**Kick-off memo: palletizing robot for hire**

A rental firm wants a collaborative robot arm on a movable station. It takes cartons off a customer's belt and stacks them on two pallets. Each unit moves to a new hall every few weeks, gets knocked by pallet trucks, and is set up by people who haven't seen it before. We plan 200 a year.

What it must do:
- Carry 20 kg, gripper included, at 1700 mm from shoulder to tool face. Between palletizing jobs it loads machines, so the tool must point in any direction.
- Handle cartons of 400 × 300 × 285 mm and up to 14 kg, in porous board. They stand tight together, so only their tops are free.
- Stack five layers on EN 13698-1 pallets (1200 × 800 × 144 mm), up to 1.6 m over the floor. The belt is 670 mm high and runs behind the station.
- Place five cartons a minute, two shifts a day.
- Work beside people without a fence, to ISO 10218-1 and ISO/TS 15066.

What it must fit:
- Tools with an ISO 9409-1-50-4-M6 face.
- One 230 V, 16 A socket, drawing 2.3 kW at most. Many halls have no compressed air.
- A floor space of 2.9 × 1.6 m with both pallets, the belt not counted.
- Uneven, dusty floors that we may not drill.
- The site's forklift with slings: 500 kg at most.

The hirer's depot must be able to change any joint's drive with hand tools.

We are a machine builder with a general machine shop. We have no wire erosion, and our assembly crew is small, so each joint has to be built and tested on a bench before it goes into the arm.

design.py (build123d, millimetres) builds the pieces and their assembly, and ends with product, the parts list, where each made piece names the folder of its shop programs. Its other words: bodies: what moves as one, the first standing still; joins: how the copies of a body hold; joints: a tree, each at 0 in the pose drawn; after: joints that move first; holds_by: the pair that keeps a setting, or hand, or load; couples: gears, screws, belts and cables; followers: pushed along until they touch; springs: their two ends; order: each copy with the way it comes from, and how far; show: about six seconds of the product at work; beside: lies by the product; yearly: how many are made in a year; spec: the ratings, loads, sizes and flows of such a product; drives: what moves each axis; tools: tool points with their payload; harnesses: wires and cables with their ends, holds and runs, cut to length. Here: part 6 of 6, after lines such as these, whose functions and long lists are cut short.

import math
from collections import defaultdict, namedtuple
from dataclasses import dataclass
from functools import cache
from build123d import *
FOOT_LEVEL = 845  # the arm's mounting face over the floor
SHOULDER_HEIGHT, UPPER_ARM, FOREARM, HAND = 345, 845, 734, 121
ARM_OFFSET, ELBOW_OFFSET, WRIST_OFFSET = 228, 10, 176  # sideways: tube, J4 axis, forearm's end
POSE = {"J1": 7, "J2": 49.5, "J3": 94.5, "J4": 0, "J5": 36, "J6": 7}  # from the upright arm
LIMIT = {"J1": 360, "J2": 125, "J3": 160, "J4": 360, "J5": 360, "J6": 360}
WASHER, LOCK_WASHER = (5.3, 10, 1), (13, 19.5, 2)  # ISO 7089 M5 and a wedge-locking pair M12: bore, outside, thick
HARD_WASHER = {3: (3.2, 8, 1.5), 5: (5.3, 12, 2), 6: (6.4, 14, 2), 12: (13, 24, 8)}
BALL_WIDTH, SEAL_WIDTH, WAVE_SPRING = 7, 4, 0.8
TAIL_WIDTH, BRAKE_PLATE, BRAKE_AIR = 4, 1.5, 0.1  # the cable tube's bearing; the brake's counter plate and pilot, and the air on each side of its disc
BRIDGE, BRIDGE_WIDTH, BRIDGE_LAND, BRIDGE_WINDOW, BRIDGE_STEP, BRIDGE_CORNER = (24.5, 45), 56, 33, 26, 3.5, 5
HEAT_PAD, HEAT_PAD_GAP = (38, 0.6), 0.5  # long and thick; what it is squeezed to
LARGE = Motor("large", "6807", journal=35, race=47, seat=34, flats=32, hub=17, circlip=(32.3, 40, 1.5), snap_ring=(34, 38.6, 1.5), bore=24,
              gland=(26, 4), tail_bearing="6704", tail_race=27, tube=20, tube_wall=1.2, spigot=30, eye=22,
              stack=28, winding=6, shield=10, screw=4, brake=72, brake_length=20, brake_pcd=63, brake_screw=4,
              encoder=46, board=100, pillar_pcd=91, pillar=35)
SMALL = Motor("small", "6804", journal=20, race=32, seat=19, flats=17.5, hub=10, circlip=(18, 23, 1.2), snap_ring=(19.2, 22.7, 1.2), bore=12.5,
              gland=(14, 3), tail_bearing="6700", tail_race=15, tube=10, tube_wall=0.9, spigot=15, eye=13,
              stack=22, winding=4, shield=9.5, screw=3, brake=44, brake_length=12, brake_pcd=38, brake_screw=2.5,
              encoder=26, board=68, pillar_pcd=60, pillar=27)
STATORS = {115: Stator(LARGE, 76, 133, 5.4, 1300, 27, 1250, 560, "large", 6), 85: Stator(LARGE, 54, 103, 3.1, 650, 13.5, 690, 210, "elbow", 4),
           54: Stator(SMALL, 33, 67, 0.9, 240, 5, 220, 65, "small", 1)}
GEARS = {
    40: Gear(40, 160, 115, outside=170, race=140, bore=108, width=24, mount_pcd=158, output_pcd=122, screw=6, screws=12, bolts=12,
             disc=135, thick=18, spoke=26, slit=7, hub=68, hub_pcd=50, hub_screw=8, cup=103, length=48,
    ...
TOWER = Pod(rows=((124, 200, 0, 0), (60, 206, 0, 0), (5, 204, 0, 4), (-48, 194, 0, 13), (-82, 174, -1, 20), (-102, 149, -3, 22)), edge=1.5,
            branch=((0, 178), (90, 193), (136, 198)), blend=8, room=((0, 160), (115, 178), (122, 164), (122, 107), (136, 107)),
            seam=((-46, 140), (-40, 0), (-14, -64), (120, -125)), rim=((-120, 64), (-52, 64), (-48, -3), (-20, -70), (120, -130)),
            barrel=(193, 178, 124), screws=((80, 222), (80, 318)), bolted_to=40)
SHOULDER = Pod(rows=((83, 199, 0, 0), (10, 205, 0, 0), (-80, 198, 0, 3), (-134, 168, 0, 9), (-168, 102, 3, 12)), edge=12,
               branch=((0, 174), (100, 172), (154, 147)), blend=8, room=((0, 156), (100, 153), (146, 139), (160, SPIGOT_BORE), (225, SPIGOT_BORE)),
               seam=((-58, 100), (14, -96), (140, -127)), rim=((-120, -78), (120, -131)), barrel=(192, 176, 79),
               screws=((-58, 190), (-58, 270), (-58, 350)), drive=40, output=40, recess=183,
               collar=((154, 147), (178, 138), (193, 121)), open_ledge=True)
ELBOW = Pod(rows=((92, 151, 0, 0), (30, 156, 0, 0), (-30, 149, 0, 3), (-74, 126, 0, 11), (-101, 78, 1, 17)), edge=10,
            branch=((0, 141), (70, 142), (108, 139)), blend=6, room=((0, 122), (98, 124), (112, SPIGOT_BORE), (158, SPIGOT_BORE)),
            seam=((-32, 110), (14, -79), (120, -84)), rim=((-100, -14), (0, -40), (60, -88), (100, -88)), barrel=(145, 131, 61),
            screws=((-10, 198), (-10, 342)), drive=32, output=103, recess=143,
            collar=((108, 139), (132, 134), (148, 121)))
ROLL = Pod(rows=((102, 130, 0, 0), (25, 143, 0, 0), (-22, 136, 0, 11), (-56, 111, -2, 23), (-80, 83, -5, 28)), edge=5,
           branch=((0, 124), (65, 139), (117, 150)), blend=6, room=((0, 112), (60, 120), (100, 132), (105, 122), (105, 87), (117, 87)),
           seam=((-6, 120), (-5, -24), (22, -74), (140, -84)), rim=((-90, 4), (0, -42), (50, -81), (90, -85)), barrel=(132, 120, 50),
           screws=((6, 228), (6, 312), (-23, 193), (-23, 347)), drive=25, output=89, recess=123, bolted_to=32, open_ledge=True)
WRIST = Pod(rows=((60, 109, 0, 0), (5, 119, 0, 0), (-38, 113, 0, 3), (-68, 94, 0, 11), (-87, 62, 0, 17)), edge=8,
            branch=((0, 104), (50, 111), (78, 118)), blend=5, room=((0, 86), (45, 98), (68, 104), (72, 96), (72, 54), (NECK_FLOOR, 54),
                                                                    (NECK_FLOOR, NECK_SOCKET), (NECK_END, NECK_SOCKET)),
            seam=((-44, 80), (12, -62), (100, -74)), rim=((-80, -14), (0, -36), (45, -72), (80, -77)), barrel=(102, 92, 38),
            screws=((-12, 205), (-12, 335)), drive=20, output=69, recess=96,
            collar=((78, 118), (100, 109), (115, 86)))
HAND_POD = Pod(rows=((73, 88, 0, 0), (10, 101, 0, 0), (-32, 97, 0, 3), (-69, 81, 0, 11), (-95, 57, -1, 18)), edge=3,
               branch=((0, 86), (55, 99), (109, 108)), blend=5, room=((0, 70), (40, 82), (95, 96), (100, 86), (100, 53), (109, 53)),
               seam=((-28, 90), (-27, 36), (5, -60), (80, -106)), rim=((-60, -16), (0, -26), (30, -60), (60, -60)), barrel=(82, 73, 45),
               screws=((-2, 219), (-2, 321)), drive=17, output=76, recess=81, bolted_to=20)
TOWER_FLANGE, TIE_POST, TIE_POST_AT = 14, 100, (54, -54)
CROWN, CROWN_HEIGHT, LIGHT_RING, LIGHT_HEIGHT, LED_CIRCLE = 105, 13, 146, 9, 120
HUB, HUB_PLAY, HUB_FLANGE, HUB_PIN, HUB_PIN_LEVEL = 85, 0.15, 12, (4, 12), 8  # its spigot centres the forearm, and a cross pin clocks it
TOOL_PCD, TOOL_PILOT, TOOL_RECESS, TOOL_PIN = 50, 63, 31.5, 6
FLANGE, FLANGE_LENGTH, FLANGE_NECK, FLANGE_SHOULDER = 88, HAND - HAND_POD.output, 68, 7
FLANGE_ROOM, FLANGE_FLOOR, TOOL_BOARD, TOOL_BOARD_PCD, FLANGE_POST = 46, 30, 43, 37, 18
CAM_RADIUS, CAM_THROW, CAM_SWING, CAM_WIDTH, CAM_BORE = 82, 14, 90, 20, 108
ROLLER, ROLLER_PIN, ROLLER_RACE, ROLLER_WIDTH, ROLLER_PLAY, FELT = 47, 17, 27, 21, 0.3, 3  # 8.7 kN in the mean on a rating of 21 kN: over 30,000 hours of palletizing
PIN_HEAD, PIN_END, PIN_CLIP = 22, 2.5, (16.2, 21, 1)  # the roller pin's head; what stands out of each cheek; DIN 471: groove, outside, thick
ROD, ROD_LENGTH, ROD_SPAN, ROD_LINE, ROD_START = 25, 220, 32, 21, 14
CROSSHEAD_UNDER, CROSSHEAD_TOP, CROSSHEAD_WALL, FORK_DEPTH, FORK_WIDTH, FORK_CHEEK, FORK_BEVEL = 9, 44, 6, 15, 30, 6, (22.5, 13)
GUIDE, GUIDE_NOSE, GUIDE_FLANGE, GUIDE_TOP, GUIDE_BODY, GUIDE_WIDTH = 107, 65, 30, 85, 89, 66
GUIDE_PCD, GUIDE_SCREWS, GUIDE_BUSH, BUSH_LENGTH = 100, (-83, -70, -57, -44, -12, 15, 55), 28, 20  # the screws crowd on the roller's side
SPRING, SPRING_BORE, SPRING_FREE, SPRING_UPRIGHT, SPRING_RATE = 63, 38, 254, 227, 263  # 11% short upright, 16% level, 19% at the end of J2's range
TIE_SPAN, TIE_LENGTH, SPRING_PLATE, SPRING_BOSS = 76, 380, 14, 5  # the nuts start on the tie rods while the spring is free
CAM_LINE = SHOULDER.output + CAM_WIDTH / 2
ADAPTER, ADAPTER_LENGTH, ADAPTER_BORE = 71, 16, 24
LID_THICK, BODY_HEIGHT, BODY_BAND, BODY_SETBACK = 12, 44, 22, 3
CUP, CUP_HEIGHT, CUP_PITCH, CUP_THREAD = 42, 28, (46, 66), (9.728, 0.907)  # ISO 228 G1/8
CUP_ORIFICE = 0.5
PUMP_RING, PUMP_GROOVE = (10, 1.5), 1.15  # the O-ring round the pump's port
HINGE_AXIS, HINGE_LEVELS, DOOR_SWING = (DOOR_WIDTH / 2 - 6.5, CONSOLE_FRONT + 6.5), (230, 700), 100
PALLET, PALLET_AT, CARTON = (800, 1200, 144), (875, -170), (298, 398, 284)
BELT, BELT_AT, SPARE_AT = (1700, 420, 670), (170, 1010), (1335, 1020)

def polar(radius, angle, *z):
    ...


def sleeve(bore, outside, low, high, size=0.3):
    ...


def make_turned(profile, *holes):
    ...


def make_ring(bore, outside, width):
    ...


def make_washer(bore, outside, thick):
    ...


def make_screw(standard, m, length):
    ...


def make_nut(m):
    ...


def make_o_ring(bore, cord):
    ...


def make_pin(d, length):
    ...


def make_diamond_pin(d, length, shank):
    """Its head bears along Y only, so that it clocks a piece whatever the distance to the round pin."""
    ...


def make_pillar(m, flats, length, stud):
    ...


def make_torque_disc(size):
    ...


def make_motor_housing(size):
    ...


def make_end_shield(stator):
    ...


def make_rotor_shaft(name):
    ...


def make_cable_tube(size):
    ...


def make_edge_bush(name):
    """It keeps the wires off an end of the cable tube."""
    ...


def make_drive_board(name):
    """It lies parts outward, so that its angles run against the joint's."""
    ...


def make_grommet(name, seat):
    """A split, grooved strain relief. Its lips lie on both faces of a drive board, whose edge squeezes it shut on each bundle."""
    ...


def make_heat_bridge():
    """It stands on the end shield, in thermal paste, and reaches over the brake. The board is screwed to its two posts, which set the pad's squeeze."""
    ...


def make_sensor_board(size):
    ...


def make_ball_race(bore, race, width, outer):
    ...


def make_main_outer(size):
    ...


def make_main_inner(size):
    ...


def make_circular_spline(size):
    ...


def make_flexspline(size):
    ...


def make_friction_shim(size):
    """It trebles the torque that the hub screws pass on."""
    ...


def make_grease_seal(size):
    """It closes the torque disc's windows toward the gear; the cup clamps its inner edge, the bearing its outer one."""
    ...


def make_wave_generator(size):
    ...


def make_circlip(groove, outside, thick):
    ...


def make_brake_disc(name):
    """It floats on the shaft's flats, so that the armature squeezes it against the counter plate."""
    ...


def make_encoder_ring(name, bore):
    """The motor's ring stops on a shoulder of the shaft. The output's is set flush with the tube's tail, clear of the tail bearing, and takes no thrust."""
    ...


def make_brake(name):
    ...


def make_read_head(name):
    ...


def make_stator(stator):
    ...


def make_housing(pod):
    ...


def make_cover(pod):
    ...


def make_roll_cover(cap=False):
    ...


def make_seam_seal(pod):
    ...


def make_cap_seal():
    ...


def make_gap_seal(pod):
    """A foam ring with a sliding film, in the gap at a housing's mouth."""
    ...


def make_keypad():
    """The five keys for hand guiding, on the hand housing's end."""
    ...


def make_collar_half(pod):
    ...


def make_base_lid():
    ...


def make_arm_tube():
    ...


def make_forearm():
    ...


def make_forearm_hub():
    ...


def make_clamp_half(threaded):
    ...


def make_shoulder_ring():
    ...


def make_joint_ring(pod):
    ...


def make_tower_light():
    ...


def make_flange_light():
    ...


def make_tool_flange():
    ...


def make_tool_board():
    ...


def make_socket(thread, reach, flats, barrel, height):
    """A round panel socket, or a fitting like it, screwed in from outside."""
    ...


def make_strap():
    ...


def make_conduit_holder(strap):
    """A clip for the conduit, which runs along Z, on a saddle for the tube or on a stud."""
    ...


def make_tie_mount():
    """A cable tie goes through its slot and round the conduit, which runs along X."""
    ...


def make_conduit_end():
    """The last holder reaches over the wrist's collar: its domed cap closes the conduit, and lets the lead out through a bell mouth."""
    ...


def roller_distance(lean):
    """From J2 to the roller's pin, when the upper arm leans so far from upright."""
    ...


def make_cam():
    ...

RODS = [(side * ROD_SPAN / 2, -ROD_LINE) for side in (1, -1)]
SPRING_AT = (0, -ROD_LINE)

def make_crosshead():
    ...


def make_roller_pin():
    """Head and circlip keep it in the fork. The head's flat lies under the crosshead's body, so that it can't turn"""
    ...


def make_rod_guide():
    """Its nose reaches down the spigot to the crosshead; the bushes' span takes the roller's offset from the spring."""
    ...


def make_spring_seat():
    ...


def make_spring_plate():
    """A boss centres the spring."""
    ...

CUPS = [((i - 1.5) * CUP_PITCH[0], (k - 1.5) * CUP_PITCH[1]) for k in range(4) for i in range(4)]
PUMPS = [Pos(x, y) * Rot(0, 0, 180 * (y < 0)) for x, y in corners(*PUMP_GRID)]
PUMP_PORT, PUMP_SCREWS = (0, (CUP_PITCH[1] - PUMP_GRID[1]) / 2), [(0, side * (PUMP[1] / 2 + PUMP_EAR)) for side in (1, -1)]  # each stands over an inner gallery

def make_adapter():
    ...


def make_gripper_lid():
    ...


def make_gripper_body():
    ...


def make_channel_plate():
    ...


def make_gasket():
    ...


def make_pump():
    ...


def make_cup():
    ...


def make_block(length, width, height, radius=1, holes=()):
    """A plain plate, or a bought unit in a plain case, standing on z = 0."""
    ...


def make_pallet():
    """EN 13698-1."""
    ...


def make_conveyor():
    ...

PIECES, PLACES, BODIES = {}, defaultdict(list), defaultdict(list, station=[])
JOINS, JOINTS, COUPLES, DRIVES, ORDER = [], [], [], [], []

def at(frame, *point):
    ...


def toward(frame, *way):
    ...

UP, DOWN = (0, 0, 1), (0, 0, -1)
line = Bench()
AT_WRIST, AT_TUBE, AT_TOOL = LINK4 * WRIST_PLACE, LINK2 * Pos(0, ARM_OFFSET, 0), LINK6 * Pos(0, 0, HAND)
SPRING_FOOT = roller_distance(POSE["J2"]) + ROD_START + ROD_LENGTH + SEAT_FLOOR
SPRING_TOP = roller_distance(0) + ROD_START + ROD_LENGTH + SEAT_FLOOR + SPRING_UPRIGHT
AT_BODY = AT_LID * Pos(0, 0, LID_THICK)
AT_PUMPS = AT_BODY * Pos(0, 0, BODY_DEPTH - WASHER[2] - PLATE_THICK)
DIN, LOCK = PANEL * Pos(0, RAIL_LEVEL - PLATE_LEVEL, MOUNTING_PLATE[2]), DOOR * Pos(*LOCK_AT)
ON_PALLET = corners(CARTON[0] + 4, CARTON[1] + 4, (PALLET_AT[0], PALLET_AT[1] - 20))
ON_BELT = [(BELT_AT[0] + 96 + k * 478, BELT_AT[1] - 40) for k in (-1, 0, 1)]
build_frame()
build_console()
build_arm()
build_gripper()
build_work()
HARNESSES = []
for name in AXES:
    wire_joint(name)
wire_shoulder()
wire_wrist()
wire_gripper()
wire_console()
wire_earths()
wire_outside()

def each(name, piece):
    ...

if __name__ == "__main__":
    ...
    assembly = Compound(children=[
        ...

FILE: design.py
        *each("Main bearing 40 outer", make_main_outer(40)),  # Main bearing 40 outer
        *each("Main bearing 40 inner", make_main_inner(40)),  # Main bearing 40 inner
        *each("Output seal 40", make_ring(GEARS[40].race, GEARS[40].race + 5, 3)),  # Output seal 40
        *each("Output encoder ring large", make_encoder_ring("large", LARGE.tube)),  # Output encoder ring large
        *each("Drive board large", make_drive_board("large")),  # Drive board large
        *each("Heat bridge", make_heat_bridge()),  # Heat bridge
        *each("Thermal pad", make_block(BRIDGE_LAND - BRIDGE[0], *HEAT_PAD, 0.5)),  # Thermal pad
        *each("Cap screw M3x6", make_screw("ISO4762", 3, 6)),  # Cap screw M3x6
        *each("Shoulder gap seal", make_gap_seal(SHOULDER)),  # Shoulder gap seal
        *each("Supply socket", make_socket(20, 9, 25, 23, 18)),  # Supply socket
        *each("Base lid", make_base_lid()),  # Base lid
        *each("Button screw M4x8", make_screw("ISO7380", 4, 8)),  # Button screw M4x8
        *each("Cap screw M12x50", make_screw("ISO4762", 12, 50)),  # Cap screw M12x50
        *each("Hard washer M12", make_washer(*HARD_WASHER[12])),  # Hard washer M12
        *each("Hard washer M6", make_washer(*HARD_WASHER[6])),  # Hard washer M6
        *each("Hard washer M5", make_washer(*HARD_WASHER[5])),  # Hard washer M5
        *each("Hard washer M3", make_washer(*HARD_WASHER[3])),  # Hard washer M3
        *each("Cap screw M6x50", make_screw("ISO4762", 6, 50)),  # Cap screw M6x50
        *each("Cap screw M5x40", make_screw("ISO4762", 5, 40)),  # Cap screw M5x40
        *each("Tower", make_housing(TOWER)),  # Tower
        *each("Shoulder housing", make_housing(SHOULDER)),  # Shoulder housing
        *each("Dowel 6x80", make_pin(6, 80)),  # Dowel 6x80
        *each("Diamond pin 6x80", make_diamond_pin(6, 80, GEARS[40].pin_depth)),  # Diamond pin 6x80
        *each("Eye grommet base", make_grommet("base", "eye")),  # Eye grommet base
        *each("Notch grommet large", make_grommet("large", "notch")),  # Notch grommet large
        *each("Eye grommet large", make_grommet("large", "eye")),  # Eye grommet large
        *each("Eye grommet elbow", make_grommet("elbow", "eye")),  # Eye grommet elbow
        *each("Cam", make_cam()),  # Cam
        *each("Shoulder ring", make_shoulder_ring()),  # Shoulder ring
        *each("Cap screw M6x100", make_screw("ISO4762", 6, 100)),  # Cap screw M6x100
        *each("Tie post", make_pillar(6, 10, TIE_POST, 10)),  # Tie post
        *each("Crosshead", make_crosshead()),  # Crosshead
        *each("Oil felt", make_block(FORK_WIDTH - 6, CAM_WIDTH, FELT)),  # Oil felt
        *each("Roller sleeve", make_turned(sleeve(ROLLER_PIN, ROLLER_RACE, -ROLLER_WIDTH / 2, ROLLER_WIDTH / 2))),  # Roller sleeve
        *each("Roller tyre", make_turned(sleeve(ROLLER_RACE + 0.05, ROLLER, -CAM_WIDTH / 2 + 0.2, CAM_WIDTH / 2 - 0.2))),  # Roller tyre
        *each("Roller pin", make_roller_pin()),  # Roller pin
        *each("Circlip 17", make_circlip(*PIN_CLIP)),  # Circlip 17
        *each("Push rod", make_pin(ROD, ROD_LENGTH)),  # Push rod
        *each("Rod guide", make_rod_guide()),  # Rod guide
        *each("Rod bush", make_ring(ROD + 0.05, GUIDE_BUSH + 0.03, BUSH_LENGTH)),  # Rod bush
        *each("Spring seat", make_spring_seat()),  # Spring seat
        *each("Tie rod", make_turned(sleeve(0, 8, -TIE_LENGTH, 0))),  # Tie rod
        *each("Balancer spring", make_ring(SPRING_BORE + 0.5, SPRING - 1.5, SPRING_TOP - SPRING_FOOT)),  # Balancer spring
        *each("Spring plate", make_spring_plate()),  # Spring plate
        *each("Nut M8", make_nut(8)),  # Nut M8
        *each("Arm tube", make_arm_tube()),  # Arm tube
        *each("Elbow housing", make_housing(ELBOW)),  # Elbow housing
        *each("Button screw M5x10", make_screw("ISO7380", 5, 10)),  # Button screw M5x10
        *each("Rotor 85", make_ring(LARGE.rotor_seat, STATORS[85].bore - 1.2, LARGE.stack)),  # Rotor 85
        *each("Motor housing 32", make_motor_housing(32)),  # Motor housing 32
        *each("Stator 85", make_stator(85)),  # Stator 85
        *each("End shield 85", make_end_shield(85)),  # End shield 85
        *each("Brake elbow", make_brake("large")),  # Brake elbow
        *each("Brake disc elbow", make_brake_disc("large")),  # Brake disc elbow
        *each("Circular spline 32", make_circular_spline(32)),  # Circular spline 32
        *each("Cap screw M5x22", make_screw("ISO4762", 5, 22)),  # Cap screw M5x22
        *each("Wave generator 32", make_wave_generator(32)),  # Wave generator 32
        *each("Torque disc 32", make_torque_disc(32)),  # Torque disc 32
        *each("Dowel 5x20", make_pin(5, 20)),  # Dowel 5x20
        *each("Diamond pin 5x20", make_diamond_pin(5, 20, GEARS[32].pin_depth)),  # Diamond pin 5x20
        *each("Friction shim 32", make_friction_shim(32)),  # Friction shim 32
        *each("Grease seal 32", make_grease_seal(32)),  # Grease seal 32
        *each("Flexspline 32", make_flexspline(32)),  # Flexspline 32
        *each("Cap screw M6x14", make_screw("ISO4762", 6, 14)),  # Cap screw M6x14
        *each("Cable tube 32", make_cable_tube(32)),  # Cable tube 32
        *each("Sensor board 32", make_sensor_board(32)),  # Sensor board 32
        *each("Main bearing 32 outer", make_main_outer(32)),  # Main bearing 32 outer
        *each("Main bearing 32 inner", make_main_inner(32)),  # Main bearing 32 inner
        *each("Cap screw M5x35", make_screw("ISO4762", 5, 35)),  # Cap screw M5x35
        *each("Output seal 32", make_ring(GEARS[32].race, GEARS[32].race + 5, 3)),  # Output seal 32
        *each("Elbow ring", make_joint_ring(ELBOW)),  # Elbow ring
        *each("Elbow gap seal", make_gap_seal(ELBOW)),  # Elbow gap seal
        *each("Roll housing", make_housing(ROLL)),  # Roll housing
        *each("Rotor shaft small", make_rotor_shaft("small")),  # Rotor shaft small
        *each("Rotor 54", make_ring(SMALL.rotor_seat, STATORS[54].bore - 1.2, SMALL.stack)),  # Rotor 54
        *each("Bearing 6804 inner", make_ball_race(SMALL.journal, SMALL.race, BALL_WIDTH, outer=False)),  # Bearing 6804 inner
        *each("Bearing 6804 outer", make_ball_race(SMALL.journal, SMALL.race, BALL_WIDTH, outer=True)),  # Bearing 6804 outer
        *each("Bearing 6700 inner", make_ball_race(SMALL.tube, SMALL.tail_race, TAIL_WIDTH, outer=False)),  # Bearing 6700 inner
        *each("Bearing 6700 outer", make_ball_race(SMALL.tube, SMALL.tail_race, TAIL_WIDTH, outer=True)),  # Bearing 6700 outer
        *each("Tube seal small", make_ring(SMALL.tube, *SMALL.gland)),  # Tube seal small
        *each("Circlip 19", make_circlip(*SMALL.circlip)),  # Circlip 19
        *each("Snap ring 20", make_circlip(*SMALL.snap_ring)),  # Snap ring 20
        *each("Bearing shim small", make_washer(SMALL.lip, SMALL.race - 0.2, SMALL.shim)),  # Bearing shim small
        *each("Edge bush small", make_edge_bush("small")),  # Edge bush small
        *each("Motor housing 25", make_motor_housing(25)),  # Motor housing 25
        *each("Stator 54", make_stator(54)),  # Stator 54
        *each("Shaft seal small", make_ring(SMALL.journal, SMALL.race - 2, SEAL_WIDTH)),  # Shaft seal small
        *each("Wave spring small", make_ring(SMALL.race - 4.5, SMALL.race - 0.6, WAVE_SPRING)),  # Wave spring small
        *each("End shield 54", make_end_shield(54)),  # End shield 54
        *each("Pillar 27", make_pillar(3, 5, SMALL.pillar, 5)),  # Pillar 27
        *each("Cap screw M3x16", make_screw("ISO4762", 3, 16)),  # Cap screw M3x16
        *each("Brake small", make_brake("small")),  # Brake small
        *each("Brake disc small", make_brake_disc("small")),  # Brake disc small
        *each("Cap screw M2.5x16", make_screw("ISO4762", 2.5, 16)),  # Cap screw M2.5x16
        *each("Motor encoder ring small", make_encoder_ring("small", SMALL.ring_seat)),  # Motor encoder ring small
        *each("Read head small", make_read_head("small")),  # Read head small
        *each("Circular spline 25", make_circular_spline(25)),  # Circular spline 25
        *each("Wave generator 25", make_wave_generator(25)),  # Wave generator 25
        *each("Torque disc 25", make_torque_disc(25)),  # Torque disc 25
        *each("Dowel 4x16", make_pin(4, 16)),  # Dowel 4x16
        *each("Diamond pin 4x16", make_diamond_pin(4, 16, GEARS[25].pin_depth)),  # Diamond pin 4x16
        *each("Friction shim 25", make_friction_shim(25)),  # Friction shim 25
        *each("Grease seal 25", make_grease_seal(25)),  # Grease seal 25
        *each("Flexspline 25", make_flexspline(25)),  # Flexspline 25
        *each("Cap screw M5x12", make_screw("ISO4762", 5, 12)),  # Cap screw M5x12
        *each("Cable tube 25", make_cable_tube(25)),  # Cable tube 25
        *each("Sensor board 25", make_sensor_board(25)),  # Sensor board 25
        *each("Main bearing 25 outer", make_main_outer(25)),  # Main bearing 25 outer
        *each("Main bearing 25 inner", make_main_inner(25)),  # Main bearing 25 inner
        *each("Cap screw M4x35", make_screw("ISO4762", 4, 35)),  # Cap screw M4x35
        *each("Output seal 25", make_ring(GEARS[25].race, GEARS[25].race + 5, 3)),  # Output seal 25
        *each("Output encoder ring small", make_encoder_ring("small", SMALL.tube)),  # Output encoder ring small
        *each("Drive board small", make_drive_board("small")),  # Drive board small
        *each("Notch grommet elbow", make_grommet("elbow", "notch")),  # Notch grommet elbow
        *each("Notch grommet small", make_grommet("small", "notch")),  # Notch grommet small
        *each("Eye grommet small", make_grommet("small", "eye")),  # Eye grommet small
        *each("Forearm hub", make_forearm_hub()),  # Forearm hub
        *each("Dowel 4x12", make_pin(*HUB_PIN)),  # Dowel 4x12
        *each("Cap screw M4x40", make_screw("ISO4762", 4, 40)),  # Cap screw M4x40
        *each("Cap screw M4x45", make_screw("ISO4762", 4, 45)),  # Cap screw M4x45
        *each("Forearm", make_forearm()),  # Forearm
        *each("Forearm ring", make_joint_ring(ROLL)),  # Forearm ring
        *each("Roll gap seal", make_gap_seal(ROLL)),  # Roll gap seal
        *each("Clamp rear half", make_clamp_half(threaded=True)),  # Clamp rear half
        *each("Clamp front half", make_clamp_half(threaded=False)),  # Clamp front half
        *each("Cap screw M5x20", make_screw("ISO4762", 5, 20)),  # Cap screw M5x20
        *each("Wrist housing", make_housing(WRIST)),  # Wrist housing
        *each("Countersunk screw M5x14", make_screw("ISO10642", 5, 14)),  # Countersunk screw M5x14
        *each("Motor housing 20", make_motor_housing(20)),  # Motor housing 20
        *each("Circular spline 20", make_circular_spline(20)),  # Circular spline 20
        *each("Cap screw M3x12", make_screw("ISO4762", 3, 12)),  # Cap screw M3x12
        *each("Wave generator 20", make_wave_generator(20)),  # Wave generator 20
        *each("Torque disc 20", make_torque_disc(20)),  # Torque disc 20
        *each("Dowel 3x14", make_pin(3, 14)),  # Dowel 3x14
        *each("Diamond pin 3x14", make_diamond_pin(3, 14, GEARS[20].pin_depth)),  # Diamond pin 3x14
        *each("Friction shim 20", make_friction_shim(20)),  # Friction shim 20
        *each("Grease seal 20", make_grease_seal(20)),  # Grease seal 20
        *each("Flexspline 20", make_flexspline(20)),  # Flexspline 20
        *each("Cap screw M4x10", make_screw("ISO4762", 4, 10)),  # Cap screw M4x10
        *each("Cable tube 20", make_cable_tube(20)),  # Cable tube 20
        *each("Sensor board 20", make_sensor_board(20)),  # Sensor board 20
        *each("Main bearing 20 outer", make_main_outer(20)),  # Main bearing 20 outer
        *each("Main bearing 20 inner", make_main_inner(20)),  # Main bearing 20 inner
        *each("Cap screw M3x25", make_screw("ISO4762", 3, 25)),  # Cap screw M3x25
        *each("Output seal 20", make_ring(GEARS[20].race, GEARS[20].race + 5, 3)),  # Output seal 20
        *each("Wrist ring", make_joint_ring(WRIST)),  # Wrist ring
        *each("Wrist gap seal", make_gap_seal(WRIST)),  # Wrist gap seal
        *each("Hand housing", make_housing(HAND_POD)),  # Hand housing
        *each("Motor housing 17", make_motor_housing(17)),  # Motor housing 17
        *each("Circular spline 17", make_circular_spline(17)),  # Circular spline 17
        *each("Wave generator 17", make_wave_generator(17)),  # Wave generator 17
        *each("Torque disc 17", make_torque_disc(17)),  # Torque disc 17
        *each("Friction shim 17", make_friction_shim(17)),  # Friction shim 17
        *each("Grease seal 17", make_grease_seal(17)),  # Grease seal 17
        *each("Flexspline 17", make_flexspline(17)),  # Flexspline 17
        *each("Sensor board 17", make_sensor_board(17)),  # Sensor board 17

        *each("Main bearing 17 outer", make_main_outer(17)),  # Main bearing 17 outer
        *each("Main bearing 17 inner", make_main_inner(17)),  # Main bearing 17 inner
        *each("Output seal 17", make_ring(GEARS[17].race, GEARS[17].race + 5, 3)),  # Output seal 17
        *each("Tool flange", make_tool_flange()),  # Tool flange
        *each("Board spacer", make_ring(2.2, 4, 2)),  # Board spacer
        *each("Tool board", make_tool_board()),  # Tool board
        *each("Cap screw M2x8", make_screw("ISO4762", 2, 8)),  # Cap screw M2x8
        *each("Flange post", make_pillar(2, 3.5, FLANGE_POST, 8)),  # Flange post
        *each("Tool socket", make_socket(8, 6, 10, 8, 7)),  # Tool socket
        *each("Port cap", make_socket(8, 6, 11, 10, 6)),  # Port cap
        *each("Flange LEDs", make_ring(FLANGE_NECK + 0.1, FLANGE_NECK + 4, 6)),  # Flange LEDs
        *each("Flange light", make_flange_light()),  # Flange light
        *each("Hand gap seal", make_gap_seal(HAND_POD)),  # Hand gap seal
        *each("Cap screw M3x30", make_screw("ISO4762", 3, 30)),  # Cap screw M3x30
        *each("Tower seam seal", make_seam_seal(TOWER)),  # Tower seam seal
        *each("Shoulder seam seal", make_seam_seal(SHOULDER)),  # Shoulder seam seal
        *each("Elbow seam seal", make_seam_seal(ELBOW)),  # Elbow seam seal
        *each("Roll seam seal", make_seam_seal(ROLL)),  # Roll seam seal
        *each("Wrist seam seal", make_seam_seal(WRIST)),  # Wrist seam seal
        *each("Hand seam seal", make_seam_seal(HAND_POD)),  # Hand seam seal
        *each("Tower cover", make_cover(TOWER)),  # Tower cover
        *each("Tower LEDs", make_ring(LED_CIRCLE - 9, LED_CIRCLE + 9, 2.5)),  # Tower LEDs
        *each("Tower light", make_tower_light()),  # Tower light
        *each("Countersunk screw M3x8", make_screw("ISO10642", 3, 8)),  # Countersunk screw M3x8
        *each("Shoulder cover", make_cover(SHOULDER)),  # Shoulder cover
        *each("Elbow cover", make_cover(ELBOW)),  # Elbow cover
        *each("Roll cover", make_roll_cover()),  # Roll cover
        *each("Cap seal", make_cap_seal()),  # Cap seal
        *each("Roll cap", make_roll_cover(cap=True)),  # Roll cap
        *each("Wrist cover", make_cover(WRIST)),  # Wrist cover
        *each("Hand cover", make_cover(HAND_POD)),  # Hand cover
        *each("Keypad", make_keypad()),  # Keypad
        *each("Shoulder collar", make_collar_half(SHOULDER)),  # Shoulder collar
        *each("Countersunk screw M3x10", make_screw("ISO10642", 3, 10)),  # Countersunk screw M3x10
        *each("Elbow collar", make_collar_half(ELBOW)),  # Elbow collar
        *each("Wrist collar", make_collar_half(WRIST)),  # Wrist collar
        *each("Adapter", make_adapter()),  # Adapter
        *each("Dowel 6x14", make_pin(6, 14)),  # Dowel 6x14
        *each("Gripper lid", make_gripper_lid()),  # Gripper lid
        *each("Cap screw M6x30", make_screw("ISO4762", 6, 30)),  # Cap screw M6x30
        *each("Gripper body", make_gripper_body()),  # Gripper body
        *each("Gasket", make_gasket()),  # Gasket
        *each("Washer M5", make_washer(*WASHER)),  # Washer M5
        *each("Channel plate", make_channel_plate()),  # Channel plate
        *each("Pump seal", make_o_ring(*PUMP_RING)),  # Pump seal
        *each("Vacuum pump", make_pump()),  # Vacuum pump
        *each("Release valve", make_socket(5, 4, 16, 15, 14)),  # Release valve
        *each("Vacuum switch", make_socket(5, 4, 13, 12, 14)),  # Vacuum switch
        *each("Silencer", make_socket(12, 6, 19, 17, 7)),  # Silencer
        *each("Suction cup", make_cup()),  # Suction cup
        *each("Cap screw M4x30", make_screw("ISO4762", 4, 30)),  # Cap screw M4x30
        *each("Strap holder", make_conduit_holder(strap=True)),  # Strap holder
        *each("Strap", make_strap()),  # Strap
        *each("Conduit clip", make_conduit_holder(strap=False)),  # Conduit clip
        *each("Tie mount", make_tie_mount()),  # Tie mount
        *each("Conduit end", make_conduit_end()),  # Conduit end
        *each("Pallet", make_pallet()),  # Pallet
        *each("Carton", make_block(*CARTON, 3)),  # Carton
        *each("Conveyor", make_conveyor()),  # Conveyor
    ])

LIFT = [roller_distance(lean) - roller_distance(POSE["J2"]) for lean in (0, LIMIT["J2"])]
ROLLER_AXLE = AT_TUBE * Pos(0, -CAM_LINE, roller_distance(POSE["J2"]))


def reach(x, y, z, turn, seconds, roll=0):
    """The move that brings the cups, facing down, to a point."""
    out = math.sqrt(x * x + y * y - ELBOW_OFFSET ** 2)
    up = z + CUP_HEIGHT + BODY_HEIGHT + LID_THICK + ADAPTER_LENGTH + HAND - FOOT_LEVEL - SHOULDER_HEIGHT
    elbow = math.degrees(math.acos((out ** 2 + up ** 2 - UPPER_ARM ** 2 - FOREARM ** 2) / (2 * UPPER_ARM * FOREARM)))
    along, aside = polar(FOREARM, elbow)
    swing, lean = math.degrees(math.atan2(y, x) - math.atan2(ELBOW_OFFSET, out)), math.degrees(math.atan2(out, up) - math.atan2(aside, UPPER_ARM + along))
    angles = (swing, lean, elbow, roll, 180 - lean - elbow, swing - turn)
    return {"move": {joint: round(angle - POSE[joint], 1) for joint, angle in zip(POSE, angles)}, "seconds": seconds}


PICK, PICK_LEVEL = ON_BELT[-1], BELT[2] + CARTON[2] + 3
DROP, DROP_LEVEL = (-ON_PALLET[0][0], ON_PALLET[0][1]), PALLET[2] + CARTON[2] + 3

product = {
    "name": "Palletizing collaborative robot, 20 kg at 1700 mm",
    "yearly": 200,
    "pieces": PIECES,
    "bodies": BODIES,
    "joins": JOINS,
    "joints": JOINTS + [
        {"name": "balancer", "type": "slide", "on": "upper arm", "moves": "balancer", "at": at(AT_TUBE, *RODS[0], SHOULDER.end + (GUIDE_TOP - GUIDE_NOSE) / 2),
         "axis": toward(AT_TUBE, *UP), "range": [LIFT[0] - 0.2, LIFT[1] + 0.2]},
        {"name": "roller", "type": "hinge", "on": "balancer", "moves": "roller", "at": at(ROLLER_AXLE, 0, 0, 0), "axis": toward(ROLLER_AXLE, 0, 1, 0)},
        {"name": "door", "type": "hinge", "on": "station", "moves": "door", "at": [*HINGE_AXIS, HINGE_LEVELS[0] + 34], "axis": UP, "range": [0, DOOR_SWING],
         "after": {"lock": 90}},
        {"name": "lock", "type": "hinge", "on": "door", "moves": "lock", "at": at(LOCK, 0, 0, -10), "axis": toward(LOCK, *UP), "range": [0, 90],
         "holds_by": ["Lock tongue-1", "Console shell-1"]}],
    "couples": COUPLES,
    "followers": [{"joint": "balancer", "between": ["Roller tyre-1", "Cam-1"], "toward": -1}],
    "springs": [{"copy": "Balancer spring-1", "from": ["balancer", at(AT_TUBE, *SPRING_AT, SPRING_FOOT)], "to": ["upper arm", at(AT_TUBE, *SPRING_AT, SPRING_TOP)]}],
    "beside": ["Pallet-1", "Pallet-2", "Conveyor-1", "Mains plug-1", *[f"Carton-{k}" for k in range(9, 15)]],
    # Rated is what motor and gear bear as the mean of a cycle; a palletizer is at full reach for a small part of it.
    # J2's rating is the gear's alone: with the arm level, the balancer takes another 148 N m.
    "drives": DRIVES,
    "tools": [{"on": "Gripper body-1", "at": at(AT_BODY, 0, 0, BODY_HEIGHT + CUP_HEIGHT), "payload_kg": 17}],  # with the gripper, a good kilo over the rated 20
    "harnesses": HARNESSES,
    "order": ORDER,
    # One cycle: from the conveyor to the first place on the empty pallet.
    "show": [reach(*PICK, PICK_LEVEL + 260, 90, 1), reach(*PICK, PICK_LEVEL, 90, 0.5), reach(*PICK, PICK_LEVEL + 480, 90, 0.7),
             reach(*DROP, DROP_LEVEL + 620, 180, 2.1, roll=25), reach(*DROP, DROP_LEVEL, 180, 1), reach(*DROP, DROP_LEVEL + 520, 180, 0.8)],
    # The gripper's 0.6 bar are below the air's pressure, not above it
    "spec": {"grams": 404000, "volts": 230, "watts": 2300, "mates": [["Tool flange-1", f"PCD {TOOL_PCD}"]],
             "loads": [{"on": "Gripper body-1", "newtons": 170, "way": DOWN, "at": at(AT_BODY, 0, 0, BODY_HEIGHT)}],
             "flows": [{"of": "air", "bar": 0.6, "in": at(AT_BODY, *CUPS[0], BODY_HEIGHT + 4), "out": at(AT_PUMPS * PUMPS[0], *PUMP_PORT, -3), "bore": CUP_ORIFICE}]},
}
